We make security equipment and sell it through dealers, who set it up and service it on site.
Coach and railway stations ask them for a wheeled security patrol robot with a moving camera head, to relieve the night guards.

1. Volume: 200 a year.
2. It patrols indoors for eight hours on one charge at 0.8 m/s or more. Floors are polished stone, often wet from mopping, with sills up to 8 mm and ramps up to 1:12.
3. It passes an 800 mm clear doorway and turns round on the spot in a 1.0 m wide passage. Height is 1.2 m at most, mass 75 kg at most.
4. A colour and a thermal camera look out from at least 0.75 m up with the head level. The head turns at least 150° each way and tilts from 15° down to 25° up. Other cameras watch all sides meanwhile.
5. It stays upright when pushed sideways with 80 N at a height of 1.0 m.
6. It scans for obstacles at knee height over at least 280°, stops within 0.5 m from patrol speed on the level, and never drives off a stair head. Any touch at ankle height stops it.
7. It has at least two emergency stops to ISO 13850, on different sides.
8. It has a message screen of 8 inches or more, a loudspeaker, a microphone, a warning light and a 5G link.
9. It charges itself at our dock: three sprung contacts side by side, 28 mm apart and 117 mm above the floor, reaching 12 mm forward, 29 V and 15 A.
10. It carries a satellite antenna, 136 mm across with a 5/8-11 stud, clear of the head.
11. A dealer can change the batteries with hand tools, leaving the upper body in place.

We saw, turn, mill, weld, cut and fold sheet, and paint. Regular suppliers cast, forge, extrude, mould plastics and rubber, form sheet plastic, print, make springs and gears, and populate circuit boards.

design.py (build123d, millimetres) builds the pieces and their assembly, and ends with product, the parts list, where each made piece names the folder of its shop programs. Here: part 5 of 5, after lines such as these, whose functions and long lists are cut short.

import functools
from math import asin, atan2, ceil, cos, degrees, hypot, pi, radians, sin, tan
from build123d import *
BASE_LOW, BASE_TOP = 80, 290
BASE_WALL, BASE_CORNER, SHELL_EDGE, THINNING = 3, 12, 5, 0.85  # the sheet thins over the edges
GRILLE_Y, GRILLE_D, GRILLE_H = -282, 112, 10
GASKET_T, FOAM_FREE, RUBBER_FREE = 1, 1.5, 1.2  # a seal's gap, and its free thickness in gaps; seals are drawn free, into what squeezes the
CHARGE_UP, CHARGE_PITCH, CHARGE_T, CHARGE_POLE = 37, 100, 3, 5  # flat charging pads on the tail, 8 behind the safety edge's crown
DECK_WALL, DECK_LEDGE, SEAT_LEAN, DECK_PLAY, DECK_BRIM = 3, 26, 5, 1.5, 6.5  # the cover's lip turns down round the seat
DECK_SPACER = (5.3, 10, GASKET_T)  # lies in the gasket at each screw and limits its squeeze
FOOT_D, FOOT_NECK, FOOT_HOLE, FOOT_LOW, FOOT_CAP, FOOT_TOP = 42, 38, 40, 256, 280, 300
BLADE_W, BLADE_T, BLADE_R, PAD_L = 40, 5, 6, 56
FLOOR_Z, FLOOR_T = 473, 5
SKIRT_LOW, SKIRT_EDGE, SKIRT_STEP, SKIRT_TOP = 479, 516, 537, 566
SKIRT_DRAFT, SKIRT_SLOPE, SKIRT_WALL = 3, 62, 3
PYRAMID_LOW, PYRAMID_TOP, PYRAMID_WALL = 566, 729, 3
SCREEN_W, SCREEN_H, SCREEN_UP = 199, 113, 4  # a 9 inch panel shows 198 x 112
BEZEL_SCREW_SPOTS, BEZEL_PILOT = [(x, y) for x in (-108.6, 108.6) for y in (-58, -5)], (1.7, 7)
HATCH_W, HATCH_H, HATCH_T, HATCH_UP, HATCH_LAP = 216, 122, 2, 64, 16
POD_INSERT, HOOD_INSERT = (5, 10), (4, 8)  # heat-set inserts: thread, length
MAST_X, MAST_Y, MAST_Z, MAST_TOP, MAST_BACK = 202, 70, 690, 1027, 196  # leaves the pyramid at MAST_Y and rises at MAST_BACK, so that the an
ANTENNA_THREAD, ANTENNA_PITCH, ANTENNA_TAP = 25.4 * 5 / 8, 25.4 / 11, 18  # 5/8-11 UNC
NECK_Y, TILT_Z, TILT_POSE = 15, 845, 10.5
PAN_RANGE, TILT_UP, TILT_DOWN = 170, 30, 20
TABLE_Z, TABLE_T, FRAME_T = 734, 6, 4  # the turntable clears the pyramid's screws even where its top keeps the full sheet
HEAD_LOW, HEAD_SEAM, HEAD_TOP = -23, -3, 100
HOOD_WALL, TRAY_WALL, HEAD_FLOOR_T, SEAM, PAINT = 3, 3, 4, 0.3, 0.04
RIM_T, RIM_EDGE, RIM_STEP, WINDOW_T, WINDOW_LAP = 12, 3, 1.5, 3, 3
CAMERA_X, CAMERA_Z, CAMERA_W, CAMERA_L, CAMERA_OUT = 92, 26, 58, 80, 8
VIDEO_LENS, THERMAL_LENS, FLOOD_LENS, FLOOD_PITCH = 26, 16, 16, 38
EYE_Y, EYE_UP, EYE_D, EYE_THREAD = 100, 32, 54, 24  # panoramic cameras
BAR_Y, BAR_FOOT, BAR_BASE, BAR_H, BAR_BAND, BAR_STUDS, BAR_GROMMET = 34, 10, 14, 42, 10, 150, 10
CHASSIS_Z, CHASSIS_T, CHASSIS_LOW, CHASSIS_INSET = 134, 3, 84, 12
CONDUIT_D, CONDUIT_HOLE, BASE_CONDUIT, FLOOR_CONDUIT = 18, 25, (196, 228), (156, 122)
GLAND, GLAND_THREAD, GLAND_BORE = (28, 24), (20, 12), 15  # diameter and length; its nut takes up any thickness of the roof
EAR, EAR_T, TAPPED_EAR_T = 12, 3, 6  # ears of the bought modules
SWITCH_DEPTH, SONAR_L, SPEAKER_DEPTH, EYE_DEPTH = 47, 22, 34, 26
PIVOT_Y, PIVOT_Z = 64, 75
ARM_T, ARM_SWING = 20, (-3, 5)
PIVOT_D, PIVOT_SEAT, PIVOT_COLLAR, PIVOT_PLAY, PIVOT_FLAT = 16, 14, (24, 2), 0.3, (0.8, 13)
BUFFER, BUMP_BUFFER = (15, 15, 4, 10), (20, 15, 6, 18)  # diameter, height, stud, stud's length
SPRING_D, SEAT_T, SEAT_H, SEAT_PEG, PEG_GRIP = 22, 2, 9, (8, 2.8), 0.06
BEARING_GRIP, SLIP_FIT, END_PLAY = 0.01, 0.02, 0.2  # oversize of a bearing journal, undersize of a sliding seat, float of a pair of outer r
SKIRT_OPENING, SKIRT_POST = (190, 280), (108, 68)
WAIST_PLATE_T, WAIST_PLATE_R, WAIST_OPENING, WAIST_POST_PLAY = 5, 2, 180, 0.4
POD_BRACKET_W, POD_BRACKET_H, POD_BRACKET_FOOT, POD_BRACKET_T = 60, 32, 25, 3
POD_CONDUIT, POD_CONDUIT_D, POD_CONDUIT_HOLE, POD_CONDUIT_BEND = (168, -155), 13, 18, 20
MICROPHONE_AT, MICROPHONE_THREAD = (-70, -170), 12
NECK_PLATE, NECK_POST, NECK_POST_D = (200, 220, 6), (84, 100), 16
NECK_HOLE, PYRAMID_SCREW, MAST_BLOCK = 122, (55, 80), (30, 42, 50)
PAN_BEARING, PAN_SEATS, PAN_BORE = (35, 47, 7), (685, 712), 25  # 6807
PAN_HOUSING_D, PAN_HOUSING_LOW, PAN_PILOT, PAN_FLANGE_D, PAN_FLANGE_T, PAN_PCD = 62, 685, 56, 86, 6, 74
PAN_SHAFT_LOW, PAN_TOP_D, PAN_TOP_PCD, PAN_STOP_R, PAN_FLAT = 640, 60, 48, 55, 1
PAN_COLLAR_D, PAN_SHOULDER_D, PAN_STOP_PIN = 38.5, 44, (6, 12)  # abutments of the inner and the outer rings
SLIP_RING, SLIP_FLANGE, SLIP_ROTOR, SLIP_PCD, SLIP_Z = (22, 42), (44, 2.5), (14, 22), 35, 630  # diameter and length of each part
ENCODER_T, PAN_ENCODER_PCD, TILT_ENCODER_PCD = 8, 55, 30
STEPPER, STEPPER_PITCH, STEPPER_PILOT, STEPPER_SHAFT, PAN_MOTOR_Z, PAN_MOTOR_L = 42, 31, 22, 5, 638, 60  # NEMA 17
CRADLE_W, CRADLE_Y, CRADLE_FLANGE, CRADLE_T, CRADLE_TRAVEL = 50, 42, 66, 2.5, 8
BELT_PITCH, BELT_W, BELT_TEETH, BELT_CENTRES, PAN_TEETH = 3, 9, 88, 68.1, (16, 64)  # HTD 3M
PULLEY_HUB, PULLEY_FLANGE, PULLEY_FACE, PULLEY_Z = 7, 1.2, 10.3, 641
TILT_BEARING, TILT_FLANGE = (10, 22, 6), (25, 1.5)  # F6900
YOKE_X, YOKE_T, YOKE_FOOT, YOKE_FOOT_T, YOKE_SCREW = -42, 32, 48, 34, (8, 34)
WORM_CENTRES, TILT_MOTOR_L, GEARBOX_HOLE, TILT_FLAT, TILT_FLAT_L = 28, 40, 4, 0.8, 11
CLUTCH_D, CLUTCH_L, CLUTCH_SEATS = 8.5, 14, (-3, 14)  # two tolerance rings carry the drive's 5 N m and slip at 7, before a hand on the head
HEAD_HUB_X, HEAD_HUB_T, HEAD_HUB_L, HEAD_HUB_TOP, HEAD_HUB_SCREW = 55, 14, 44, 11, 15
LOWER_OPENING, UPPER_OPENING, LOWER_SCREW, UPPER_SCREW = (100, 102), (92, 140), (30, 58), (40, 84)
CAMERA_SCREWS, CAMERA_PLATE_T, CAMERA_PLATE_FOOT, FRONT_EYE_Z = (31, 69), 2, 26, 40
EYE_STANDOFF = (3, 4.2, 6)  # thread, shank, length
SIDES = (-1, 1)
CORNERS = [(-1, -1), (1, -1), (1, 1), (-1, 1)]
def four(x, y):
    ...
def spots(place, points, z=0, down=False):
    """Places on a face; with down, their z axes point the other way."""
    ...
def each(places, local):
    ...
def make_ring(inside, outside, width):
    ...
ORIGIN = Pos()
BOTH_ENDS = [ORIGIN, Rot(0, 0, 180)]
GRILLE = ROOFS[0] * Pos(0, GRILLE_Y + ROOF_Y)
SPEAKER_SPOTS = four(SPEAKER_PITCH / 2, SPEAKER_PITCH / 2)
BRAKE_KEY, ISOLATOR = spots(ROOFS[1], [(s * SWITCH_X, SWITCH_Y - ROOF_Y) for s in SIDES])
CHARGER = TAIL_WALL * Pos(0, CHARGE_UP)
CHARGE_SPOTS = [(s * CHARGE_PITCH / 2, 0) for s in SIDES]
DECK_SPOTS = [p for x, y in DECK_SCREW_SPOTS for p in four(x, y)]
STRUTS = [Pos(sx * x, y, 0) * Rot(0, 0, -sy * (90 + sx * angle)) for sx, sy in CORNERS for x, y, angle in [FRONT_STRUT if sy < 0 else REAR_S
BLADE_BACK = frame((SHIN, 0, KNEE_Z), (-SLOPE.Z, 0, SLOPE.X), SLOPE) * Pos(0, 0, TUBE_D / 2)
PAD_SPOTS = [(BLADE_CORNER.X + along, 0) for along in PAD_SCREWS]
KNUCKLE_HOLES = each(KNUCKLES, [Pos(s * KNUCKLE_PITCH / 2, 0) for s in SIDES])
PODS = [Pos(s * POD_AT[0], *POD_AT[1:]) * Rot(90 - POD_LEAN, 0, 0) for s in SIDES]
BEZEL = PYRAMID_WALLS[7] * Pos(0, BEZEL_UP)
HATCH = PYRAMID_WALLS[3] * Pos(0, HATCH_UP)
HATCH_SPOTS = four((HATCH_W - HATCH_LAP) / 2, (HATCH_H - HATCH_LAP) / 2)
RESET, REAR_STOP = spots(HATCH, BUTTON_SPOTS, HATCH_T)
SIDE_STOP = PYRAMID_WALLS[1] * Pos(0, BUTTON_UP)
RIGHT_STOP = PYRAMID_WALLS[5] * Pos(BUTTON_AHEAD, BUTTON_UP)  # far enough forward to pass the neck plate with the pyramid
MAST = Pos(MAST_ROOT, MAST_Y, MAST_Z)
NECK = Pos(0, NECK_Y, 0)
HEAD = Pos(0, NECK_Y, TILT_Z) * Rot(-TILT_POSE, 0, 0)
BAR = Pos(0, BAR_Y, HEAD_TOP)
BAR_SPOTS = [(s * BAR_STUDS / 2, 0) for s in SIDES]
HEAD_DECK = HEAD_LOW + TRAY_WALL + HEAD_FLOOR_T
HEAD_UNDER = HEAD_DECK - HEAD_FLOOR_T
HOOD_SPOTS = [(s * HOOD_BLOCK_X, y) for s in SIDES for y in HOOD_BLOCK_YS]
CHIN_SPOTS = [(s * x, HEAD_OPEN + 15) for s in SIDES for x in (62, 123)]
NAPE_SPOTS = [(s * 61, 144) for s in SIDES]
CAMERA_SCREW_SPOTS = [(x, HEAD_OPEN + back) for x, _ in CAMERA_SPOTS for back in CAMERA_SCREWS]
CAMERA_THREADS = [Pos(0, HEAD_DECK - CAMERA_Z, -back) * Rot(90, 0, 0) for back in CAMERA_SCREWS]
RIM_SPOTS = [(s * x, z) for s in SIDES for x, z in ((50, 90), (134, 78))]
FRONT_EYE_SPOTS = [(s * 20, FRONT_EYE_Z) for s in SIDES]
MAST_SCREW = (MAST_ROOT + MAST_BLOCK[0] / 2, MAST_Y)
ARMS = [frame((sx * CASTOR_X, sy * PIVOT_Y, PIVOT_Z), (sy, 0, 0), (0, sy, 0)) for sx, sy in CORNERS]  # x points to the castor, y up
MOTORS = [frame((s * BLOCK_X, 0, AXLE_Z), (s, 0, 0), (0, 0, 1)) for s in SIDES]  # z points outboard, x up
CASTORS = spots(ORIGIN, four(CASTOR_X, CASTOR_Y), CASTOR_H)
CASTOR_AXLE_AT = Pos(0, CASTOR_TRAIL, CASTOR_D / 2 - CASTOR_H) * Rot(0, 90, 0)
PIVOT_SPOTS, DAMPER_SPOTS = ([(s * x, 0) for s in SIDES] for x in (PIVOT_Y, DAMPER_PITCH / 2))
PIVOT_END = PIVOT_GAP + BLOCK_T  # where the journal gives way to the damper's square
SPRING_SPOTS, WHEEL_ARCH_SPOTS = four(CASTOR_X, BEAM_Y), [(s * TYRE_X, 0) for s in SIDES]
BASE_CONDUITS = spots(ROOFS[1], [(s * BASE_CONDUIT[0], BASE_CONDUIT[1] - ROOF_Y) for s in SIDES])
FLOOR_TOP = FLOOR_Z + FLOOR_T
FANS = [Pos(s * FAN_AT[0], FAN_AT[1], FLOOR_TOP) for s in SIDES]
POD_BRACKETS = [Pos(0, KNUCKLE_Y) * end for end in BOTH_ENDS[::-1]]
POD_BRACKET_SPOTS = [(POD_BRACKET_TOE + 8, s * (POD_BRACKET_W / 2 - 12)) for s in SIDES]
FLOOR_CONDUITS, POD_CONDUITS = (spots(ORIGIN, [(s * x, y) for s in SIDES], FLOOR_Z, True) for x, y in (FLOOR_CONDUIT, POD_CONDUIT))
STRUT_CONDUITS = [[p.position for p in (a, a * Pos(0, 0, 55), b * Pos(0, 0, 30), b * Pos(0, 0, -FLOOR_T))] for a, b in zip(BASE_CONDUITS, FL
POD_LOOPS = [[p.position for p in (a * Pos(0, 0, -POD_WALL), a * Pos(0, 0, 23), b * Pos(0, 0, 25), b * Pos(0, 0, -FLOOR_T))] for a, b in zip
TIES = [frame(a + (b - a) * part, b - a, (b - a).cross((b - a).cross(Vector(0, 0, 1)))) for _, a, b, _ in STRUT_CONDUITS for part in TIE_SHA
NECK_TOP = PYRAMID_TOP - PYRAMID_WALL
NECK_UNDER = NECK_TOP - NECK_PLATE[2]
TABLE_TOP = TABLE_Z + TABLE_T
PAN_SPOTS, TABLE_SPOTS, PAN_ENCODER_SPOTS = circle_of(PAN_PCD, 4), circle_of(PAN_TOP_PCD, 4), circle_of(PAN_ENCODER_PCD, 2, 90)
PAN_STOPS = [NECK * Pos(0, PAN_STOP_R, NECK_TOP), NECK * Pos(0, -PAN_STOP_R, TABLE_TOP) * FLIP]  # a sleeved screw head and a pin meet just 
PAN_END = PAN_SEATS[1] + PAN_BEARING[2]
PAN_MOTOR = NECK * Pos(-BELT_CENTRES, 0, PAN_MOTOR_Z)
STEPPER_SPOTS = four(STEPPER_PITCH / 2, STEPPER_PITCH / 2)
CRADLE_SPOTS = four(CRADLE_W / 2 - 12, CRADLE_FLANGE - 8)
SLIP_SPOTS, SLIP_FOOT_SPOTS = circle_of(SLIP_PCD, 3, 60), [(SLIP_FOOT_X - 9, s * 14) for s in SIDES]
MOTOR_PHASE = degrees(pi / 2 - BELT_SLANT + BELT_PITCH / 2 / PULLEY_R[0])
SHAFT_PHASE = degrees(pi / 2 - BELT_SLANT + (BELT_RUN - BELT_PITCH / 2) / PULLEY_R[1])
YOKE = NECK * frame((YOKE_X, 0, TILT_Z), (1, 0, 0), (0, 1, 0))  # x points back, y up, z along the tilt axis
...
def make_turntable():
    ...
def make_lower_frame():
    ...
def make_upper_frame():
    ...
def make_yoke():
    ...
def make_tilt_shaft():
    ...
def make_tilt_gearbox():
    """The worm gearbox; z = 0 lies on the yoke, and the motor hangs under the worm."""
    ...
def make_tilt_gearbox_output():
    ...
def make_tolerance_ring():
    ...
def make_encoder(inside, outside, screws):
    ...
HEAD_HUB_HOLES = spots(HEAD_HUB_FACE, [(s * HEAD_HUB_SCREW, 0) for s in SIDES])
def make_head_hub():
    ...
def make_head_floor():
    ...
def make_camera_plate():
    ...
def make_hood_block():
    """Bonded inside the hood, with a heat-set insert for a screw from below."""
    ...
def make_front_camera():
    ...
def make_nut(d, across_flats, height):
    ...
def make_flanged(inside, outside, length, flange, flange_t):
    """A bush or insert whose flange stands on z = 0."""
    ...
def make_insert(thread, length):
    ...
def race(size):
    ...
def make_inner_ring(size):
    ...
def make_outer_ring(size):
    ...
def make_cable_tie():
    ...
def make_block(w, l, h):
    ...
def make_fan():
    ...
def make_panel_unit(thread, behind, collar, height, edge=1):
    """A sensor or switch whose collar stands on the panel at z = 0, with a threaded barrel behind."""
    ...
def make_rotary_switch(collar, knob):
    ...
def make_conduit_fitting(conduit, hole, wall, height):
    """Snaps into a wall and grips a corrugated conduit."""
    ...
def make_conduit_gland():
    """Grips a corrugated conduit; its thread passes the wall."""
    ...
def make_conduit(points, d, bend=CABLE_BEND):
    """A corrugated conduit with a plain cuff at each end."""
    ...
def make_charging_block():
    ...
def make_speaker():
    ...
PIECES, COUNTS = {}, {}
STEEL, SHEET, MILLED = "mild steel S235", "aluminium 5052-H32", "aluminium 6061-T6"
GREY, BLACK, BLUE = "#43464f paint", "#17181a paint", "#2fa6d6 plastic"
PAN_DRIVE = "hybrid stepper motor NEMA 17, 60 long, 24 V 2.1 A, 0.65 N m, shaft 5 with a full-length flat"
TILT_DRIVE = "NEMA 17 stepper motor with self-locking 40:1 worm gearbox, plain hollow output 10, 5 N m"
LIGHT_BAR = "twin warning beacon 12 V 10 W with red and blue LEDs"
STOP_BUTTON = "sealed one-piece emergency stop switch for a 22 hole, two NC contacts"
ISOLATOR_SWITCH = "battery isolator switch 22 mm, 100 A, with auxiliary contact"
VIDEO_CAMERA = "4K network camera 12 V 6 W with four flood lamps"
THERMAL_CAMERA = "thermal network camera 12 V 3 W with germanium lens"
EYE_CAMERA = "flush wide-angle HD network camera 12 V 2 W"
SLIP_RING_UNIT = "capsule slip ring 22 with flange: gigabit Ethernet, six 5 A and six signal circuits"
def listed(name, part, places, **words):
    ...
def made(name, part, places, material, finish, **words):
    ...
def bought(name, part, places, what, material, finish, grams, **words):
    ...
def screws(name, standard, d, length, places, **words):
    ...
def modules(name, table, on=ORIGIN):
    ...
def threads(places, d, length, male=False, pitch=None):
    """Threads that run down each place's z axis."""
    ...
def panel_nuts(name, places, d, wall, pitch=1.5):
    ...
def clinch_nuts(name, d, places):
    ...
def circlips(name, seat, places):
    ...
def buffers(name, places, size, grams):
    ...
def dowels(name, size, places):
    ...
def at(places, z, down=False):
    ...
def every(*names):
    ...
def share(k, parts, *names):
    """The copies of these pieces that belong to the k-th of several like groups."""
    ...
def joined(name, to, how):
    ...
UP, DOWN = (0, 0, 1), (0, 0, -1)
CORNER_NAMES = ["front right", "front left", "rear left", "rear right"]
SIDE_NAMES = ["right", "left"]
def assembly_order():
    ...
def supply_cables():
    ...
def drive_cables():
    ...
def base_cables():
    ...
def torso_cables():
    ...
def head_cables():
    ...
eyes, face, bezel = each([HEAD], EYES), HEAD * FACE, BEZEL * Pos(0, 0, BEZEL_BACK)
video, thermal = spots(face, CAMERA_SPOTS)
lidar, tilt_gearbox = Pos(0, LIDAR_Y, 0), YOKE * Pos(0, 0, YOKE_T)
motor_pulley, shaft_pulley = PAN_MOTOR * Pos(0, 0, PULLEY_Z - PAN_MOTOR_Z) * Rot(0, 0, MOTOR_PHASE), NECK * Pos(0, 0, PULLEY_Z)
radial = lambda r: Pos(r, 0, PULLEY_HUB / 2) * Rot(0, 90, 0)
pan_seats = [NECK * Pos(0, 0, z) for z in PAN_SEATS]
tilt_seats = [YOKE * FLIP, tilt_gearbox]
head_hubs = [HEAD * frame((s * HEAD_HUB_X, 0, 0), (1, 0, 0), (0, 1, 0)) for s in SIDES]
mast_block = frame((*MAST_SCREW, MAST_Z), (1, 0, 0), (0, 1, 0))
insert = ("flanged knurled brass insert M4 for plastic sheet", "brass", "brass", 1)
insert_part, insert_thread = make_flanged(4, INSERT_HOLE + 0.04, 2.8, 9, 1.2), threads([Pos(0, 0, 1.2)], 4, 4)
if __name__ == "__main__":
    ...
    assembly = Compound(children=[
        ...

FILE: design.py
        *made("Speaker grille", make_speaker_grille(), at([GRILLE], GASKET_T), "PA12", "black plastic"),  # Speaker grille
        *bought("Speaker", make_speaker(), at([GRILLE], -BASE_WALL, True), "weatherproof 3 inch loudspeaker, 8 ohm 10 W, holes 60 apart", "steel", "black paint", 220),  # Speaker
        *screws("Speaker screw", "ISO4762", 3, 16, spots(GRILLE, SPEAKER_SPOTS, GASKET_T + GRILLE_H - 3), finish="blackened steel"),  # Speaker screw
        *listed("Speaker nut", make_nut(3, 5.5, 2.4), spots(GRILLE, SPEAKER_SPOTS, -BASE_WALL - 1.5, True), bought="ISO4032 M3"),  # Speaker nut
        *bought("Stop button", make_panel_unit(22, SWITCH_DEPTH, 29.5, 11), [SIDE_STOP, REAR_STOP, RIGHT_STOP], STOP_BUTTON, "PA6", "yellow plastic", 42, threads=threads([ORIGIN], 22, SWITCH_DEPTH, True, 1.5)),  # Stop button
        *bought("Stop button head", make_panel_unit(18, 9, 40, 16, 7), at([SIDE_STOP, REAR_STOP, RIGHT_STOP], 20), STOP_BUTTON, "PA6", "red plastic", 14),  # Stop button head
        *bought("Isolator", make_rotary_switch(36, (34, 8)), [ISOLATOR], ISOLATOR_SWITCH, "PA6", "black plastic", 95, threads=threads([ORIGIN], 22, SWITCH_DEPTH, True, 1.5)),  # Isolator
        *bought("Brake release switch", make_rotary_switch(29.5, (22, 3)), [BRAKE_KEY], "sealed one-piece key switch for a 22 hole, two positions, 1 NO + 1 NC", "PA6", "black plastic", 50, threads=threads([ORIGIN], 22, SWITCH_DEPTH, True, 1.5)),  # Brake release switch
        *bought("Reset button", make_panel_unit(22, SWITCH_DEPTH, 29.5, 8), [RESET], "sealed one-piece push button for a 22 hole, momentary, 1 NO", "PA6", "blue plastic", 30, threads=threads([ORIGIN], 22, SWITCH_DEPTH, True, 1.5)),  # Reset button
        *panel_nuts("Switch nut", [BRAKE_KEY, ISOLATOR, SIDE_STOP, RIGHT_STOP], 22, BASE_WALL),  # Switch nut
        *panel_nuts("Button nut", [RESET, REAR_STOP], 22, HATCH_T),  # Button nut
        *bought("Charging contacts", make_charging_block(), [CHARGER], "docking contact plate, plated copper pads for plus, minus and pilot, 29 V 30 A, with blocking diode", "PA6", "copper", 60),  # Charging contacts
        *screws("Charging screw", "ISO7380", 5, 16, spots(CHARGER, CHARGE_SPOTS, CHARGE_T)),  # Charging screw
        *bought("Base conduit fitting", make_conduit_gland(), BASE_CONDUITS, "conduit gland 18, M20 x 1.5, with seal", "PA6", "black plastic", 11, threads=threads([ORIGIN], *GLAND_THREAD, True, 1.5)),  # Base conduit fitting
        *panel_nuts("Conduit nut", BASE_CONDUITS, GLAND_THREAD[0], BASE_WALL),  # Conduit nut
        *bought("Deck gasket", make_deck_gasket(), at([ORIGIN], BASE_TOP), "self-adhesive EPDM foam tape 20 x 1.5, squeezed to 1", "foam", "black rubber", 5),  # Deck gasket
        *listed("Deck spacer", make_ring(*DECK_SPACER), spots(ORIGIN, DECK_SPOTS, BASE_TOP), bought="NYLON M5"),  # Deck spacer
        *made("Deck cover", make_deck_cover(), at([ORIGIN], GASKET_T), "ABS", "#1b1c1f plastic"),  # Deck cover
        *bought("Deck insert", insert_part, spots(ORIGIN, DECK_SPOTS, BASE_TOP - BASE_WALL, True), *insert, threads=insert_thread),  # Deck insert
        *screws("Deck screw", "ISO7380", 4, 10, spots(ORIGIN, DECK_SPOTS, BASE_TOP + GASKET_T + DECK_WALL), finish="blackened steel"),  # Deck screw
        *made("Strut foot", make_strut_foot(), STRUTS, STEEL, BLACK),  # Strut foot
        *screws("Foot screw", "ISO4762", 8, 50, at(STRUTS, FOOT_TOP - 8), finish="blackened steel"),  # Foot screw
        *made("Strut tube", make_strut_tube(), each(STRUTS, TUBES), STEEL, BLACK),  # Strut tube
        *made("Strut blade", make_strut_blade(), STRUTS, STEEL, BLACK),  # Strut blade
        *made("Strut cover", make_strut_cover(), at(each(STRUTS, [BLADE_BACK]), BLADE_T), "ABS", BLUE),  # Strut cover
        *screws("Strut screw", "ISO7380", 5, 10, each(STRUTS, spots(ORIGIN, PAD_SPOTS, FLOOR_TOP))),  # Strut screw
        *made("Torso floor", make_torso_floor(), [ORIGIN], SHEET, BLACK),  # Torso floor
        *modules("Navigation computer", TORSO_MODULES),  # Navigation computer
        *modules("Video computer", TORSO_MODULES),  # Video computer
        *modules("Router", TORSO_MODULES),  # Router
        *modules("Network switch", TORSO_MODULES),  # Network switch
        *modules("Neck driver", TORSO_MODULES),  # Neck driver
        *modules("Fuse block", TORSO_MODULES),  # Fuse block
        *modules("Amplifier", TORSO_MODULES),  # Amplifier
        *screws("Torso module screw", "ISO7380", 4, 10, MODULE_SCREWS, finish="blackened steel"),  # Torso module screw
        *bought("Fan", make_fan(), FANS, "axial fan 60 x 60 x 15, 12 V 1.6 W, 28 m3/h", "PBT-GF30", "black plastic", 41),  # Fan
        *screws("Fan screw", "TAPPING", 4.8, 19, FAN_SCREWS, finish="blackened steel"),  # Fan screw
        *bought("Microphone", make_panel_unit(MICROPHONE_THREAD, 12, 26, 16, 10), spots(ORIGIN, [MICROPHONE_AT], FLOOR_Z, True), "dome microphone, M12 stem", "ABS", "black plastic", 15, threads=threads([ORIGIN], MICROPHONE_THREAD, 12, True, 1)),  # Microphone
        *panel_nuts("Microphone nut", spots(ORIGIN, [MICROPHONE_AT], FLOOR_Z, True), MICROPHONE_THREAD, FLOOR_T, 1),  # Microphone nut
        *bought("Floor conduit fitting", make_conduit_fitting(CONDUIT_D, CONDUIT_HOLE, FLOOR_T, 4), FLOOR_CONDUITS, "short snap-in conduit grommet 18, for a 25 hole", "TPE", "black rubber", 4),  # Floor conduit fitting
        *bought("Pod conduit fitting", make_conduit_fitting(POD_CONDUIT_D, POD_CONDUIT_HOLE, FLOOR_T, 3), POD_CONDUITS, "short snap-in conduit grommet 13, for an 18 hole", "TPE", "black rubber", 2),  # Pod conduit fitting
        *made("Skirt post", make_skirt_post(), spots(ORIGIN, four(*SKIRT_POST), FLOOR_TOP), MILLED, "aluminium"),  # Skirt post
        *screws("Skirt post screw", "ISO7380", 4, 12, spots(ORIGIN, four(*SKIRT_POST), FLOOR_Z, True), finish="blackened steel"),  # Skirt post screw
        *made("Pod bracket", make_pod_bracket(), POD_BRACKETS, STEEL, "zinc steel"),  # Pod bracket
        *clinch_nuts("Pod bracket nut", 5, each(POD_BRACKETS, spots(ORIGIN, POD_BRACKET_SPOTS, FLOOR_TOP + POD_BRACKET_T))),  # Pod bracket nut
        *screws("Pod bracket screw", "ISO7380", 5, 12, each(POD_BRACKETS, spots(ORIGIN, POD_BRACKET_SPOTS, FLOOR_Z, True)), finish="blackened steel"),  # Pod bracket screw
        *made("Skirt", make_skirt(), [ORIGIN], "ABS", GREY),  # Skirt
        *made("Waist plate", make_waist_plate(), at([ORIGIN], SKIRT_TOP), "ABS", "black plastic"),  # Waist plate
        *screws("Skirt screw", "ISO7380", 4, 16, spots(ORIGIN, four(*SKIRT_POST), SKIRT_TOP + WAIST_PLATE_T)),  # Skirt screw
        *made("Right pod", make_right_pod(), PODS[:1], "PA12", "black plastic"),  # Right pod
        *made("Left pod", make_left_pod(), PODS[1:], "PA12", "black plastic"),  # Left pod
        *bought("Panel antenna", make_panel_antenna(), PODS, "self-adhesive 5G panel antenna, 2 x 2 MIMO", "ABS", "black plastic", 70),  # Panel antenna
        *listed("Pod insert", make_insert(*POD_INSERT), at(KNUCKLE_HOLES, 0, True), bought="INSERT M5x10"),  # Pod insert
        *screws("Pod screw", "ISO7380", 5, 14, at(KNUCKLE_HOLES, -SKIRT_WALL - POD_BRACKET_T, True)),  # Pod screw
        *bought("Right strut conduit", make_conduit(STRUT_CONDUITS[0], CONDUIT_D), [ORIGIN], "slit corrugated cable conduit 18, 240 long", "PA6", "black plastic", 11, flexible=True),  # Right strut conduit
        *bought("Left strut conduit", make_conduit(STRUT_CONDUITS[1], CONDUIT_D), [ORIGIN], "slit corrugated cable conduit 18, 240 long", "PA6", "black plastic", 11, flexible=True),  # Left strut conduit
        *bought("Cable tie", make_cable_tie(), TIES, "cable tie 4.8 x 200, nylon, 220 N", "PA6", "black plastic", 0.8, flexible=True),  # Cable tie
        *bought("Right pod conduit", make_conduit(POD_LOOPS[0], POD_CONDUIT_D, POD_CONDUIT_BEND), [ORIGIN], "corrugated cable conduit 13, 100 long", "PA6", "black plastic", 4, flexible=True),  # Right pod conduit
        *bought("Left pod conduit", make_conduit(POD_LOOPS[1], POD_CONDUIT_D, POD_CONDUIT_BEND), [ORIGIN], "corrugated cable conduit 13, 100 long", "PA6", "black plastic", 4, flexible=True),  # Left pod conduit
        *made("Neck post", make_neck_post(), spots(ORIGIN, four(*NECK_POST), FLOOR_TOP), MILLED, "aluminium"),  # Neck post
        *screws("Neck post screw", "ISO4762", 6, 16, spots(ORIGIN, four(*NECK_POST), FLOOR_Z, True)),  # Neck post screw
        *made("Neck plate", make_neck_plate(), [ORIGIN], MILLED, "aluminium"),  # Neck plate
        *screws("Neck plate screw", "ISO10642", 6, 20, spots(ORIGIN, NECK_SINKS[0][0], NECK_TOP)),  # Neck plate screw
        *made("Pyramid", make_pyramid(), [ORIGIN], "ABS", GREY),  # Pyramid
        *screws("Pyramid screw", "ISO7380", 4, 8, spots(ORIGIN, four(*PYRAMID_SCREW), PYRAMID_TOP), finish="blackened steel"),  # Pyramid screw
        *made("Bezel", make_bezel(), [bezel], "ABS", "#2b2724 paint"),  # Bezel
        *made("Bezel back", make_bezel_back(), [BEZEL], SHEET, "black anodised aluminium"),  # Bezel back
        *bought("Display", make_display(), at([bezel], GASKET_T), "9 inch LCD panel 211 x 126.5, picture 198 x 112, LVDS, with bonded cover glass, 12 V 5 W", "glass", "#1f2238 plastic", 330),  # Display
        *bought("Display pad", make_block(20, 80, GASKET_T), spots(bezel, [(s * (SCREEN_W / 2 - 12), 0) for s in SIDES]), "self-adhesive EPDM foam strip 20 x 1.5, squeezed to 1", "foam", "black rubber", 0.3),  # Display pad
        *screws("Bezel screw", "TAPPING", 2.2, 9.5, spots(BEZEL, BEZEL_SCREW_SPOTS, -PYRAMID_WALL, True)),  # Bezel screw
        *made("Hatch", make_hatch(), [HATCH], SHEET, GREY),  # Hatch
        *bought("Hatch insert", insert_part, spots(HATCH, HATCH_SPOTS, -PYRAMID_WALL, True), *insert, threads=insert_thread),  # Hatch insert
        *screws("Hatch screw", "ISO7380", 4, 10, spots(HATCH, HATCH_SPOTS, HATCH_T), finish="blackened steel"),  # Hatch screw
        *made("Mast block", make_mast_block(), [mast_block], MILLED, "aluminium"),  # Mast block
        *screws("Mast block screw", "ISO10642", 5, 16, spots(ORIGIN, NECK_SINKS[1][0], NECK_TOP)),  # Mast block screw
        *made("Mast", make_mast(), [MAST], "stainless steel 304", "chrome"),  # Mast
        *screws("Mast screw", "ISO4762", 5, 50, spots(ORIGIN, [MAST_SCREW], NECK_UNDER)),  # Mast screw
        *screws("Mast set screw", "ISO4026", 5, 10, [mast_block * MAST_BLOCK_UNDER[1]]),  # Mast set screw
        *bought("Satellite antenna", make_satellite_antenna(), [Pos(MAST_X, MAST_BACK, MAST_TOP)], "GNSS survey antenna 136 with 5/8-11 stud", "ASA", "white plastic", 380, threads=threads([ORIGIN], ANTENNA_THREAD, 14, True, ANTENNA_PITCH)),  # Satellite antenna
        *made("Pan housing", make_pan_housing(), [NECK], MILLED, "aluminium"),  # Pan housing
        *screws("Pan housing screw", "ISO4762", 4, 12, spots(NECK, PAN_SPOTS, NECK_UNDER - PAN_FLANGE_T, True)),  # Pan housing screw
        *bought("Pan bearing inner ring", make_inner_ring(PAN_BEARING), pan_seats, "sealed ball bearing 6807, 35 x 47 x 7", "bearing steel", "steel", 11),  # Pan bearing inner ring
        *bought("Pan bearing outer ring", make_outer_ring(PAN_BEARING), pan_seats, "sealed ball bearing 6807, 35 x 47 x 7", "bearing steel", "steel", 18),  # Pan bearing outer ring
        *made("Pan spacer", make_pan_spacer(), at(pan_seats[:1], PAN_BEARING[2]), MILLED, "aluminium"),  # Pan spacer
        *made("Pan shaft", make_pan_shaft(), [NECK], MILLED, "aluminium"),  # Pan shaft
        *circlips("Pan shaft circlip", PAN_BEARING[0], at([NECK], PAN_SEATS[0], True)),  # Pan shaft circlip
        *bought("Pan encoder", make_encoder(PAN_BEARING[1], PAN_HOUSING_D, PAN_ENCODER_SPOTS), at([NECK], PAN_HOUSING_LOW, True), "absolute magnetic ring encoder, bore 35, 17 bit", "aluminium", "black paint", 30),  # Pan encoder
        *bought("Pan encoder ring", make_ring(PAN_BEARING[0] + 0.01, PAN_BEARING[1] - 0.6, ENCODER_T - 2), at([NECK], PAN_HOUSING_LOW - ENCODER_T), "absolute magnetic ring encoder, bore 35, 17 bit", "steel", "steel", 28),  # Pan encoder ring
        *screws("Pan encoder screw", "ISO4762", 3, 16, spots(NECK, PAN_ENCODER_SPOTS, PAN_HOUSING_LOW - ENCODER_T, True)),  # Pan encoder screw
        *bought("Shaft pulley", make_pulley(PAN_TEETH[1], PAN_BEARING[0] - SLIP_FIT, 50, 4, SHAFT_PHASE), [shaft_pulley], "timing pulley HTD 3M, 64 teeth, 9 mm belt, bore 35", "aluminium", "aluminium", 85, threads=threads([radial(25)], 4, 7.5)),  # Shaft pulley
        *screws("Shaft pulley screw", "ISO4026", 4, 8, [shaft_pulley * radial(PAN_BEARING[0] / 2 - PAN_FLAT + 8)]),  # Shaft pulley screw
        *made("Motor cradle", make_motor_cradle(), [PAN_MOTOR], STEEL, "zinc steel"),  # Motor cradle
        *screws("Cradle screw", "ISO4762", 4, 8, spots(PAN_MOTOR, CRADLE_SPOTS, NECK_UNDER - CRADLE_T - PAN_MOTOR_Z, True)),  # Cradle screw
        *bought("Pan motor", make_pan_motor(), [PAN_MOTOR], PAN_DRIVE, "steel", "black paint", 495, threads=threads(spots(ORIGIN, STEPPER_SPOTS), 3, 4.5)),  # Pan motor
        *bought("Pan motor shaft", make_pan_motor_shaft(), [PAN_MOTOR * Rot(0, 0, MOTOR_PHASE)], PAN_DRIVE, "stainless steel 303", "ground steel", 6),  # Pan motor shaft
        *screws("Pan motor screw", "ISO4762", 3, 6, spots(PAN_MOTOR, STEPPER_SPOTS, CRADLE_T)),  # Pan motor screw
        *bought("Motor pulley", make_pulley(PAN_TEETH[0], STEPPER_SHAFT, 12, 3), [motor_pulley], "timing pulley HTD 3M, 16 teeth, 9 mm belt, bore 5", "aluminium", "aluminium", 6.6, threads=threads([radial(6)], 3, 3.5)),  # Motor pulley
        *screws("Motor pulley screw", "ISO4026", 3, 4, [motor_pulley * radial(6)]),  # Motor pulley screw
        *bought("Pan belt", make_pan_belt(), at([PAN_MOTOR], PULLEY_Z - PAN_MOTOR_Z + PULLEY_HUB + PULLEY_FLANGE + PULLEY_FACE / 2), "timing belt HTD 3M, 9 wide, endless, 264 long, 88 teeth", "rubber", "black rubber", 5, flexible=True),  # Pan belt
        *bought("Pan buffer", make_ring(6.5, 9, 4), PAN_STOPS[:1], "rubber sleeve 6.5 x 9 x 4", "rubber NBR", "black rubber", 0.1),  # Pan buffer
        *made("Turntable", make_turntable(), [NECK], MILLED, "black anodised aluminium"),  # Turntable
        *screws("Pan stop screw", "ISO4762", 4, 5, PAN_STOPS[:1]),  # Pan stop screw
        *dowels("Pan stop pin", PAN_STOP_PIN, PAN_STOPS[1:]),  # Pan stop pin
        *made("Slip ring bracket", make_slip_ring_bracket(), [NECK], STEEL, "zinc steel"),  # Slip ring bracket
        *screws("Slip bracket screw", "ISO4762", 4, 8, spots(NECK, SLIP_FOOT_SPOTS, NECK_UNDER - CRADLE_T, True)),  # Slip bracket screw
        *bought("Slip ring", make_slip_ring(), at([NECK], SLIP_Z), SLIP_RING_UNIT, "aluminium", "black paint", 40),  # Slip ring
        *bought("Slip ring rotor", make_slip_ring_rotor(), at([NECK], SLIP_Z), SLIP_RING_UNIT, "aluminium", "aluminium", 15),  # Slip ring rotor
        *screws("Slip ring screw", "ISO4762", 3, 6, spots(NECK, SLIP_SPOTS, SLIP_Z + SLIP_FLANGE[1])),  # Slip ring screw
        *bought("Slip ring bush", make_ring(SLIP_ROTOR[0] - 0.4, PAN_BORE + 0.4, 10), at([NECK], PAN_SHAFT_LOW + 1), "rubber sleeve 14 x 25 x 10", "rubber NBR", "black rubber", 4),  # Slip ring bush
        *screws("Turntable screw", "ISO4762", 4, 12, spots(NECK, TABLE_SPOTS, TABLE_TOP)),  # Turntable screw
        *made("Lower frame", make_lower_frame(), at([NECK], TABLE_TOP), SHEET, BLACK),  # Lower frame
        *screws("Lower frame screw", "ISO4762", 4, 10, spots(NECK, four(*LOWER_SCREW), TABLE_TOP + FRAME_T)),  # Lower frame screw
        *bought("Bellows", make_bellows(), [NECK], "rectangular pleated machine bellows 128 x 204, coated fabric", "fabric", "black rubber", 110),  # Bellows
        *made("Upper frame", make_upper_frame(), at([HEAD], HEAD_UNDER - FRAME_T), STEEL, BLACK),  # Upper frame
        *made("Yoke", make_yoke(), [YOKE], MILLED, "aluminium"),  # Yoke
        *screws("Yoke screw", "ISO4762", 5, 40, each([YOKE], YOKE_HOLES)),  # Yoke screw
        *bought("Tilt bearing inner ring", make_inner_ring(TILT_BEARING), at(tilt_seats, TILT_FLANGE[1], True), "flanged ball bearing F6900, 10 x 22 x 6", "bearing steel", "steel", 3),  # Tilt bearing inner ring
        *bought("Tilt bearing outer ring", make_flanged(race(TILT_BEARING) + 0.5, TILT_BEARING[1], TILT_BEARING[2] - TILT_FLANGE[1], *TILT_FLANGE), tilt_seats, "flanged ball bearing F6900, 10 x 22 x 6", "bearing steel", "steel", 8),  # Tilt bearing outer ring
        *made("Tilt shaft", make_tilt_shaft(), [TILT_SHAFT], "hardened shaft steel", "ground steel"),  # Tilt shaft
        *circlips("Tilt circlip", TILT_BEARING[0], [TILT_SHAFT * Pos(0, 0, z + 0.05) for z in TILT_CLIPS]),  # Tilt circlip
        *bought("Tolerance ring", make_tolerance_ring(), [TILT_SHAFT * Pos(0, 0, z + 0.1) for z in CLUTCH_SEATS], "tolerance ring BN 10 x 14, slips at 3.5 N m", "stainless spring steel 301", "steel", 0.6, flexible=True),  # Tolerance ring
        *bought("Tilt gearbox", make_tilt_gearbox(), [tilt_gearbox], TILT_DRIVE, "aluminium", "aluminium", 330, threads=threads(spots(ORIGIN, STEPPER_SPOTS, down=True) + spots(ORIGIN, TILT_ENCODER_SPOTS, STEPPER), 3, 10)),  # Tilt gearbox
        *bought("Tilt motor", make_stepper(TILT_MOTOR_L), [tilt_gearbox * Pos(-WORM_CENTRES, -STEPPER / 2 - 2, STEPPER / 2) * Rot(-90, 0, 0)], TILT_DRIVE, "steel", "black paint", 290),  # Tilt motor
        *bought("Tilt gearbox output", make_tilt_gearbox_output(), at([TILT_SHAFT], YOKE_X + YOKE_T), TILT_DRIVE, "steel", "steel", 70),  # Tilt gearbox output
        *screws("Tilt gearbox screw", "ISO4762", 3, 40, spots(YOKE, STEPPER_SPOTS, down=True)),  # Tilt gearbox screw
        *buffers("Tilt buffer", each([YOKE], TILT_STOPS), BUFFER, 6),  # Tilt buffer
        *bought("Tilt encoder", make_encoder(21, 40, TILT_ENCODER_SPOTS), at([tilt_gearbox], STEPPER), "absolute magnetic ring encoder, bore 10, 17 bit", "aluminium", "black paint", 20),  # Tilt encoder
        *bought("Tilt encoder ring", make_ring(TILT_BEARING[0] + 0.04, 20.4, ENCODER_T - 1), at([tilt_gearbox], STEPPER + 1), "absolute magnetic ring encoder, bore 10, 17 bit", "steel", "steel", 12),  # Tilt encoder ring
        *screws("Tilt encoder screw", "ISO4762", 3, 16, spots(tilt_gearbox, TILT_ENCODER_SPOTS, STEPPER + ENCODER_T)),  # Tilt encoder screw
        *made("Head hub", make_head_hub(), head_hubs, MILLED, "aluminium"),  # Head hub
        *screws("Head hub screw", "ISO4762", 4, 35, each(head_hubs, HEAD_HUB_HOLES)),  # Head hub screw
        *screws("Head set screw", "ISO4026", 5, 6, spots(HEAD, [(s * HEAD_HUB_X, 0) for s in SIDES], TILT_BEARING[0] / 2 - TILT_FLAT + 6)),  # Head set screw
        *made("Head floor", make_head_floor(), [HEAD], SHEET, BLACK),  # Head floor
        *screws("Upper frame screw", "ISO4762", 4, 8, spots(HEAD, four(*UPPER_SCREW), HEAD_DECK)),  # Upper frame screw
        *made("Head tray", make_head_tray(), [HEAD], "ABS", GREY),  # Head tray
        *screws("Nape screw", "ISO4762", 4, 8, spots(HEAD, NAPE_SPOTS, HEAD_LOW - PAINT, True), finish="blackened steel"),  # Nape screw
        *made("Camera plate", make_camera_plate(), [HEAD], SHEET, "black anodised aluminium"),  # Camera plate
        *clinch_nuts("Chin nut", 4, spots(HEAD, CHIN_SPOTS, HEAD_DECK + CAMERA_PLATE_T)),  # Chin nut
        *screws("Chin screw", "ISO4762", 4, 12, spots(HEAD, CHIN_SPOTS, HEAD_LOW - PAINT, True), finish="blackened steel"),  # Chin screw
        *made("Face rim", make_face_rim(), [face], "ABS", "#c9cbd1 paint"),  # Face rim
        *screws("Rim screw", "TAPPING", 2.9, 9.5, spots(face, RIM_SPOTS, -CAMERA_PLATE_T, True)),  # Rim screw
        *made("Face window", make_face_window(), [face], "acrylic", "#2c2b30 plastic"),  # Face window
        *made("Camera hood", make_camera_hood(), at([video, thermal], WINDOW_T), "PA12", "black plastic"),  # Camera hood
        *bought("Video camera", make_camera(VIDEO_LENS), [video], VIDEO_CAMERA, "aluminium", BLACK, 360, threads=threads(CAMERA_THREADS, 4, 8)),  # Video camera
        *bought("Video lens", make_lens(VIDEO_LENS), at([video], CAMERA_OUT - 2), VIDEO_CAMERA, "glass", "#77737a plastic", 4),  # Video lens
        *bought("Flood lamp", make_lens(FLOOD_LENS), spots(video, four(FLOOD_PITCH / 2, FLOOD_PITCH / 2), CAMERA_OUT), VIDEO_CAMERA, "acrylic", "white plastic", 1),  # Flood lamp
        *bought("Thermal camera", make_camera(THERMAL_LENS), [thermal], THERMAL_CAMERA, "aluminium", BLACK, 340, threads=threads(CAMERA_THREADS, 4, 8)),  # Thermal camera
        *bought("Thermal lens", make_lens(THERMAL_LENS), at([thermal], CAMERA_OUT - 2), THERMAL_CAMERA, "glass", "blackened steel", 3),  # Thermal lens
        *screws("Camera screw", "ISO4762", 4, 10, spots(HEAD, CAMERA_SCREW_SPOTS, HEAD_UNDER, True), finish="blackened steel"),  # Camera screw
        *listed("Clinch standoff", make_ring(*EYE_STANDOFF), spots(face, FRONT_EYE_SPOTS, down=True), bought="STANDOFF M3x6"),  # Clinch standoff
        *bought("Front camera", make_front_camera(), spots(face, [(0, FRONT_EYE_Z)], -EYE_STANDOFF[2], True), "wide-angle HD board camera 12 V 2 W", "ABS", "black plastic", 30),  # Front camera
        *screws("Front camera screw", "ISO4762", 3, 8, spots(face, FRONT_EYE_SPOTS, -EYE_STANDOFF[2] - 4, True)),  # Front camera screw
        *modules("Camera switch", HEAD_MODULES, HEAD),  # Camera switch
        *screws("Head module screw", "ISO4762", 4, 8, each([HEAD], ears(HEAD_MODULES, EAR_T))),  # Head module screw
        *made("Head hood", make_head_hood(), [HEAD], "ABS", GREY),  # Head hood
        *made("Hood block", make_hood_block(), [HEAD * Pos(x, y) * Rot(0, 0, 180 * (x < 0)) for x, y in HOOD_SPOTS], "ABS", "black plastic"),  # Hood block
        *listed("Hood insert", make_insert(*HOOD_INSERT), spots(HEAD, HOOD_SPOTS, HEAD_DECK, True), bought="INSERT M4x8"),  # Hood insert
        *screws("Hood screw", "ISO4762", 4, 12, spots(HEAD, HOOD_SPOTS, HEAD_LOW - PAINT, True), finish="blackened steel"),  # Hood screw
        *bought("Camera gasket", make_ring(EYE_THREAD + 2, EYE_D - 2, RUBBER_FREE * GASKET_T), eyes, "flat EPDM washer 26 x 52 x 1.2, squeezed to 1", "rubber EPDM", "black rubber", 2),  # Camera gasket
        *bought("Panoramic camera", make_panoramic_camera(), at(eyes, GASKET_T), EYE_CAMERA, "ABS", "white plastic", 45, threads=threads([ORIGIN], EYE_THREAD, EYE_DEPTH, True, 1.5)),  # Panoramic camera
        *bought("Panoramic lens", make_lens(22), at(eyes, GASKET_T + 1), EYE_CAMERA, "glass", "black plastic", 3),  # Panoramic lens
        *panel_nuts("Camera nut", eyes, EYE_THREAD, HOOD_WALL),  # Camera nut
        *bought("Light bar gasket", make_ring(6, 36, RUBBER_FREE * GASKET_T), spots(HEAD * BAR, BAR_SPOTS), "flat EPDM washer 6 x 36 x 1.2, squeezed to 1", "rubber EPDM", "black rubber", 1),  # Light bar gasket
        *bought("Hood grommet", make_conduit_fitting(4, BAR_GROMMET, HOOD_WALL - 1, 2), [HEAD * BAR], "snap-in sealing grommet 4, for a 10 hole", "TPE", "black rubber", 1),  # Hood grommet

        *bought("Light bar", make_light_bar(), [HEAD * BAR], LIGHT_BAR, "aluminium", "dark grey paint", 420, threads=threads(spots(ORIGIN, BAR_SPOTS, GASKET_T, True), 5, 10)),  # Light bar
        *bought("Red lens", make_light_bar_lens(), [HEAD * BAR * BOTH_ENDS[1]], LIGHT_BAR, "PC", "#c8141e plastic", 55),  # Red lens
        *bought("Blue lens", make_light_bar_lens(), [HEAD * BAR], LIGHT_BAR, "PC", "#1747d6 plastic", 55),  # Blue lens
        *screws("Light bar screw", "ISO7380", 5, 12, spots(HEAD * BAR, BAR_SPOTS, -HOOD_WALL, True)),  # Light bar screw
    ])

    arm_pieces = ["Swing arm", "Bump buffer", "Droop pin", "Pivot pin", "Pivot washer", "Pivot screw", "Pivot set screw", "Pivot shim", "Pivot circlip", "Damper rotor", "Castor stem"]
    corners, sides = list(enumerate(CORNER_NAMES)), list(enumerate(SIDE_NAMES))
    blocks = [every("Pivot block")[sx > 0] for sx, _ in CORNERS]
    product = {
        "name": "Wheeled security patrol robot",
        "yearly": 200,
        "pieces": PIECES,
        "bodies": {
            "base": every("Chassis"),
            **{f"{name} wheel": share(k, 2, "Wheel hub", "Tyre") for k, name in sides},
            **{f"{name} arm": share(k, 4, *arm_pieces) + [f"Spring seat-{k + 1}"] for k, name in corners},
            **{f"{name} fork": share(k, 4, "Castor fork") for k, name in corners},
            **{f"{name} castor": share(k, 4, "Castor wheel") for k, name in corners},
            "pan rotor": every("Pan motor shaft", "Motor pulley", "Motor pulley screw"),
            "neck": every("Pan shaft", "Pan bearing inner ring", "Pan shaft circlip", "Pan encoder ring", "Shaft pulley", "Shaft pulley screw", "Turntable", "Turntable screw",
                          "Lower frame", "Lower frame screw", "Bellows", "Yoke", "Yoke screw", "Tilt bearing outer ring", "Tilt gearbox", "Tilt motor", "Tilt gearbox screw", "Tilt buffer",
                          "Tilt encoder", "Tilt encoder screw", "Pan stop pin", "Pan spacer", "Slip ring rotor", "Slip ring bush"),
            "head": every("Head floor", "Tilt shaft", "Tilt bearing inner ring", "Tilt circlip", "Tolerance ring", "Tilt gearbox output", "Tilt encoder ring", "Head hub", "Head hub screw", "Head set screw",
                          "Upper frame", "Upper frame screw", "Head tray", "Nape screw", "Camera plate", "Chin nut", "Chin screw", "Face rim", "Rim screw", "Face window", "Camera hood",
                          "Video camera", "Video lens", "Flood lamp", "Thermal camera", "Thermal lens", "Camera screw", "Clinch standoff", "Front camera", "Front camera screw", "Camera switch", "Head module screw",
                          "Head hood", "Hood block", "Hood insert", "Hood screw", "Camera gasket", "Panoramic camera", "Panoramic lens", "Camera nut",
                          "Light bar gasket", "Hood grommet", "Light bar", "Red lens", "Blue lens", "Light bar screw"),
        },
        "joins": [
            # MIG stitches on the chassis, TIG on the struts
            *joined("Cross member", "Chassis", "weld"),
            *joined("Strut tube", "Strut foot", "weld"), *joined("Strut tube", "Strut blade", "weld"),
            # One ring of each bearing is pressed; the other is a push fit between shoulders and circlips
            ["Pan bearing inner ring-2", "Pan shaft-1", "press"], *joined("Tilt bearing outer ring", "Yoke", "press"),
            *joined("Droop pin", "Swing arm", "press"), *joined("Block dowel", "Pivot block", "press"),
            *[[seat, host, "press"] for seat, host in zip(every("Spring seat"), every("Swing arm") + 4 * every("Chassis"))],
            *joined("Pan stop pin", "Turntable", "press"), *joined("Slip ring bush", "Pan shaft", "press"), *joined("Slip ring bush", "Slip ring rotor", "press"),
            *joined("Tolerance ring", "Tilt shaft", "press"), *joined("Tolerance ring", "Tilt gearbox output", "press"),  # a friction grip that slips under overload
            # Bushes and conduit fittings are sold with their interference and are drawn as fitted
            *[[bush, blocks[k], "press"] for k, _ in corners for bush in share(k, 4, "Pivot bush")], ["Pan buffer-1", "Pan stop screw-1", "press"],
            *[[f"{side} {run} conduit-1", f"{end} conduit fitting-{k + 1}", "press"] for k, side in enumerate(("Right", "Left")) for run, end in (("strut", "Base"), ("strut", "Floor"), ("pod", "Pod"))],
            # The inserts are pressed in hot, and the plastic flows into their knurls
            *joined("Deck insert", "Base shell", "press"), *joined("Edge insert", "Base shell", "press"), *joined("Hatch insert", "Pyramid", "press"), *joined("Hood insert", "Hood block", "press"),
            *[[insert, f"{side} pod-1", "press"] for k, side in enumerate(("Right", "Left")) for insert in share(k, 2, "Pod insert")],
            # The sheet flows into the undercut of each clinched part
            *joined("Chassis nut", "Chassis", "press"), *joined("Small chassis nut", "Chassis", "press"), *joined("Pod bracket nut", "Pod bracket", "press"),
            *joined("Bridge nut", "Battery bridge", "press"), *joined("Chin nut", "Camera plate", "press"), *joined("Clinch standoff", "Camera plate", "press"),
            *[[nut, f"Cross member-{k % 4 // 2 + 1}", "crimp"] for k, nut in enumerate(every("Shelf nut"))],
            *joined("Floor conduit fitting", "Torso floor", "snap"), *joined("Pod conduit fitting", "Torso floor", "snap"),
            *joined("Chassis grommet", "Chassis", "snap"), *joined("Hood grommet", "Head hood", "snap"),
            *[[tie, f"{side} strut conduit-1", "tie"] for k, side in enumerate(("Right", "Left")) for tie in share(k, 2, "Cable tie")],
            # Self-adhesive parts and acrylic foam tape
            *[join for name in ("Deck gasket", "Grille gasket", "Light box", "Left lens", "Right lens", "Side strip", "Side safety edge", "End safety edge", "Corner safety edge") for join in joined(name, "Base shell", "glue")],
            *joined("Battery pad", "Battery bridge", "glue"), *joined("Tray pad", "Battery tray", "glue"), *joined("Collar gasket", "Lidar plate", "glue"), *joined("Display pad", "Display", "glue"),
            *joined("Roof pad", "Roof beam", "glue"), *joined("Shell pad", "Base shell", "glue"), *joined("Corner lamp", "Light box", "glue"),
            *joined("Strut cover", "Strut blade", "glue"), *joined("Camera hood", "Face window", "glue"), ["Panel antenna-1", "Right pod-1", "glue"], ["Panel antenna-2", "Left pod-1", "glue"],
            # Rubber cement, retaining compound, sealant and solvent cement
            *joined("Bellows", "Lower frame", "glue"), *joined("Pan encoder ring", "Pan shaft", "glue"), *joined("Tilt encoder ring", "Tilt shaft", "glue"),
            *[[f"{side} pod conduit-1", f"{side} pod-1", "glue"] for side in ("Right", "Left")], *joined("Hood block", "Head hood", "glue"), *joined("Wheel arch", "Chassis", "glue"), *joined("Castor arch", "Chassis", "glue"),
            *joined("Thermal lens", "Thermal camera", "glue"),  # comes bonded into its housing
        ],
        "joints": [
            # The arms stand mid-travel under the robot's weight, and drop to their stops over a hollow in the floor
            *[{"name": f"{name} suspension", "type": "hinge", "on": "base", "moves": f"{name} arm", "at": ARMS[k].position, "axis": ARMS[k].z_axis.direction, "range": list(ARM_SWING)} for k, name in corners],
            *[{"name": f"{name} swivel", "type": "hinge", "on": f"{name} arm", "moves": f"{name} fork", "at": CASTORS[k].position, "axis": UP} for k, name in corners],
            *[{"name": f"{name} castor", "type": "hinge", "on": f"{name} fork", "moves": f"{name} castor", "at": (CASTORS[k] * CASTOR_AXLE_AT).position, "axis": [1, 0, 0]} for k, name in corners],
            *[{"name": f"{name} wheel", "type": "hinge", "on": "base", "moves": f"{name} wheel", "at": MOTORS[k].position, "axis": [1, 0, 0]} for k, name in sides],
            {"name": "head pan", "type": "hinge", "on": "base", "moves": "neck", "at": [0, NECK_Y, PAN_END], "axis": UP, "range": [-PAN_RANGE, PAN_RANGE]},
            {"name": "pan rotor", "type": "hinge", "on": "base", "moves": "pan rotor", "at": PAN_MOTOR.position, "axis": UP},
            {"name": "head tilt", "type": "hinge", "on": "neck", "moves": "head", "at": HEAD.position, "axis": [-1, 0, 0], "range": [-TILT_DOWN - TILT_POSE, TILT_UP - TILT_POSE]},
        ],
        "stops": [
            *[{"joint": f"{name} suspension", "at": ARM_SWING[0], "between": [f"Droop pin-{k + 1}", blocks[k]]} for k, name in corners],
            *[{"joint": f"{name} suspension", "at": ARM_SWING[1], "between": [f"Bump buffer-{k + 1}", "Chassis-1"]} for k, name in corners],
        ],
        "springs": [{"copy": f"Spring-{k + 1}", "from": [f"{name} arm", [*SPRING_SPOTS[k], PIVOT_Z + SEAT_T]], "to": ["base", [*SPRING_SPOTS[k], CHASSIS_Z - SEAT_T]]} for k, name in corners],
        "couples": [{"follows": "pan rotor", "drive": "head pan", "between": ["Motor pulley-1", "Shaft pulley-1"], "belt": "Pan belt-1"}],
        "slings": [["Bellows-1", "neck", "head"]],  # the fabric is cemented to both frames and folds in its pleats
        "rolls": {"along": [0, -1, 0], "wheels": [[f"{name} wheel", f"Tyre-{k + 1}"] for k, name in sides] + [[f"{name} castor", f"Castor wheel-{k + 1}"] for k, name in corners]},
        "drives": [
            *[{"joint": f"{name} wheel", "by": share(k, 2, "Wheel motor", "Wheel hub"), "rated": 6, "peak": 18, "speed": 690, "brake": True} for k, name in sides],
            {"joint": "head pan", "by": every("Pan motor", "Pan motor shaft"), "rated": 1.3, "peak": 2.5, "speed": 60},
            {"joint": "head tilt", "by": every("Tilt gearbox", "Tilt gearbox output"), "rated": 3, "peak": 5, "speed": 30},
        ],
        "tools": [{"on": "Face window-1", "at": (face * Pos(0, CAMERA_Z, WINDOW_T)).position, "payload_kg": 0}],
        # Battery rail, 25.6 V, 25 A rated: two modules in parallel > main fuse 30 A > isolator > XT60 of the power board, on 6 mm2 silicone wire; the minus leads meet on the busbar,
        #   and one goes on to the XT60. Each module reports charge, current and temperature on CAN.
        # Charge line, 29 V 15 A, 2.5 mm2: dock > fuse 20 A > main fuse, on the battery's side of the isolator; its minus goes to the busbar. The dock's pilot reaches the upper module
        #   through the isolator's auxiliary contact, so that with the isolator off the robot is dead and the dock stays off.
        # Drive rail, 25.6 V, 17.5 A rated and 42 A for a second: power board > contactor > power board > a 15 A fuse and 2 x 1.5 mm2 to each wheel driver, 5 A to the neck driver.
        #   The safety relay pre-charges it for 0.3 s through a relay and 10 ohm on the power board before it closes the contactor.
        #   The brake chopper on this rail, fused at 15 A, takes what the motors feed back when the contactor is open.
        # Logic rail, 25.6 V 0.5 A: power board, ahead of the contactor > fuse 2 A > a 3 mm cable to each of the three drivers, whose encoders and CAN nodes stay live in every stop.
        # 12 V rail, 15 A: converter > fuse 3 A > controller board (1 A: lamps, eight ultrasonic sensors, and up the right conduit four drop sensors); converter > fuse 15 A > 2 x 1.5 mm2 up the
        #   left conduit > fuse block (10.3 A at most: computers, display, router, network switch with the lidar, amplifier, fans, and through the slip ring the camera switch with six cameras and the light bar).
        # Each wheel driver has a 6 mm cable to its motor, a 4 mm cable to that motor's Hall sensors and encoder, and a torque-off line from the safety relay.
        # Safety branch, 25.6 V 1.5 A: power board > safety relay > contactor coil, and > brake relay > a 3 mm cable to each brake, which closes without power.
        #   A protective stop takes the wheels' torque off and closes the brakes; the contactor stays shut and the head goes on working. It comes from the ring of eight safety edges and
        #   corner pieces, from the lidar's own near-field output, or from either of the controller's two run lines, which fall at a stair head, at a near echo or when its program hangs.
        #   The relay compares the two lines and locks out if they differ. The edges are never muted: after a touch the robot waits until it ends, or until a guard pushes the robot clear with the brake key.
        #   The three stop buttons open the contactor as well, and only the reset button re-arms it.
        #   From 1 m/s, with 0.15 s of delay and a friction of 0.4, the robot stands within 0.39 m; the drop sensors see an edge 0.55 m ahead of the leading castors.
        #   The edges' stroke serves 0.1 m/s: the robot slows to that when lidar or ultrasonic sensors see anything within 0.8 m of its way.
        #   The key switch opens the brakes from the brake relay's own cells and holds the torque off, so that the robot can be pushed with a flat battery.
        # The neck driver runs the pan and tilt motors (4 mm cables) and reads both ring encoders (3 mm); the tilt's pass the slip ring.
        # One CAN bus: both battery modules, left and right wheel drivers, controller board, neck driver, navigation computer.
        # Lidar, cameras, computers and router meet at the network switch; speaker and microphone hang on the amplifier, the display on the video computer.
        # Motors, encoders, lamps and switches come with leads, which plug into the boards and modules under the deck cover or behind the hatch.
        "cables": supply_cables() + drive_cables() + base_cables() + torso_cables() + head_cables(),
        "order": assembly_order(),
        "show": [
            {"move": {"roll": 350}, "seconds": 1.5},
            {"move": {"head pan": -100, "head tilt": -25}, "seconds": 1.7},
            {"move": {"head pan": 80, "head tilt": 15}, "seconds": 3},
            {"move": {"head pan": 0, "head tilt": 0, "roll": 700}, "seconds": 1.5},
        ],
        # Bearing, bush and pin seats, about the sizes as drawn: journals within k6 to m6, the pan shaft's sliding length g6, the yoke N7
        "tolerances": {
            "Swing arm": {"features": [{"at": [0, 0, 0], "size": "H7"}]},
            "Pivot block": {"features": [{"at": [*spot, 0], "size": "H7"} for spot in PIVOT_SPOTS]},
            "Pivot pin": {"features": [{"at": [(PIVOT_D - SLIP_FIT) / 2, 0, PIVOT_END / 2], "size": "js8", "ra": 0.8}, {"at": [-(PIVOT_SEAT - SLIP_FIT) / 2, 0, -ARM_T / 2], "size": "js8"}]},
            "Pan shaft": {"features": [{"at": [-(PAN_BEARING[0] + BEARING_GRIP) / 2, 0, PAN_SEATS[1] + 3], "size": [-0.008, 0.008], "ra": 0.8},
                                       {"at": [-(PAN_BEARING[0] - SLIP_FIT) / 2, 0, PAN_SEATS[0] + 3], "size": [-0.005, 0.011], "ra": 0.8}]},
            "Pan housing": {"features": [{"at": [0, 0, z + 3], "size": "H7"} for z in PAN_SEATS]},
            "Yoke": {"features": [{"at": [0, 0, YOKE_T / 2], "size": [-0.008, 0.013]}]},
        },
        # Mean draw on patrol: 12 V loads 95 W, neck 10, brakes and relays 25, drivers 8, travel 32; eight hours take 1360 of the modules' 1536 Wh
        "spec": {"grams": 60000, "volts": 25.6, "watts": 170, "run_hours": 8, "use": "indoor"},
    }
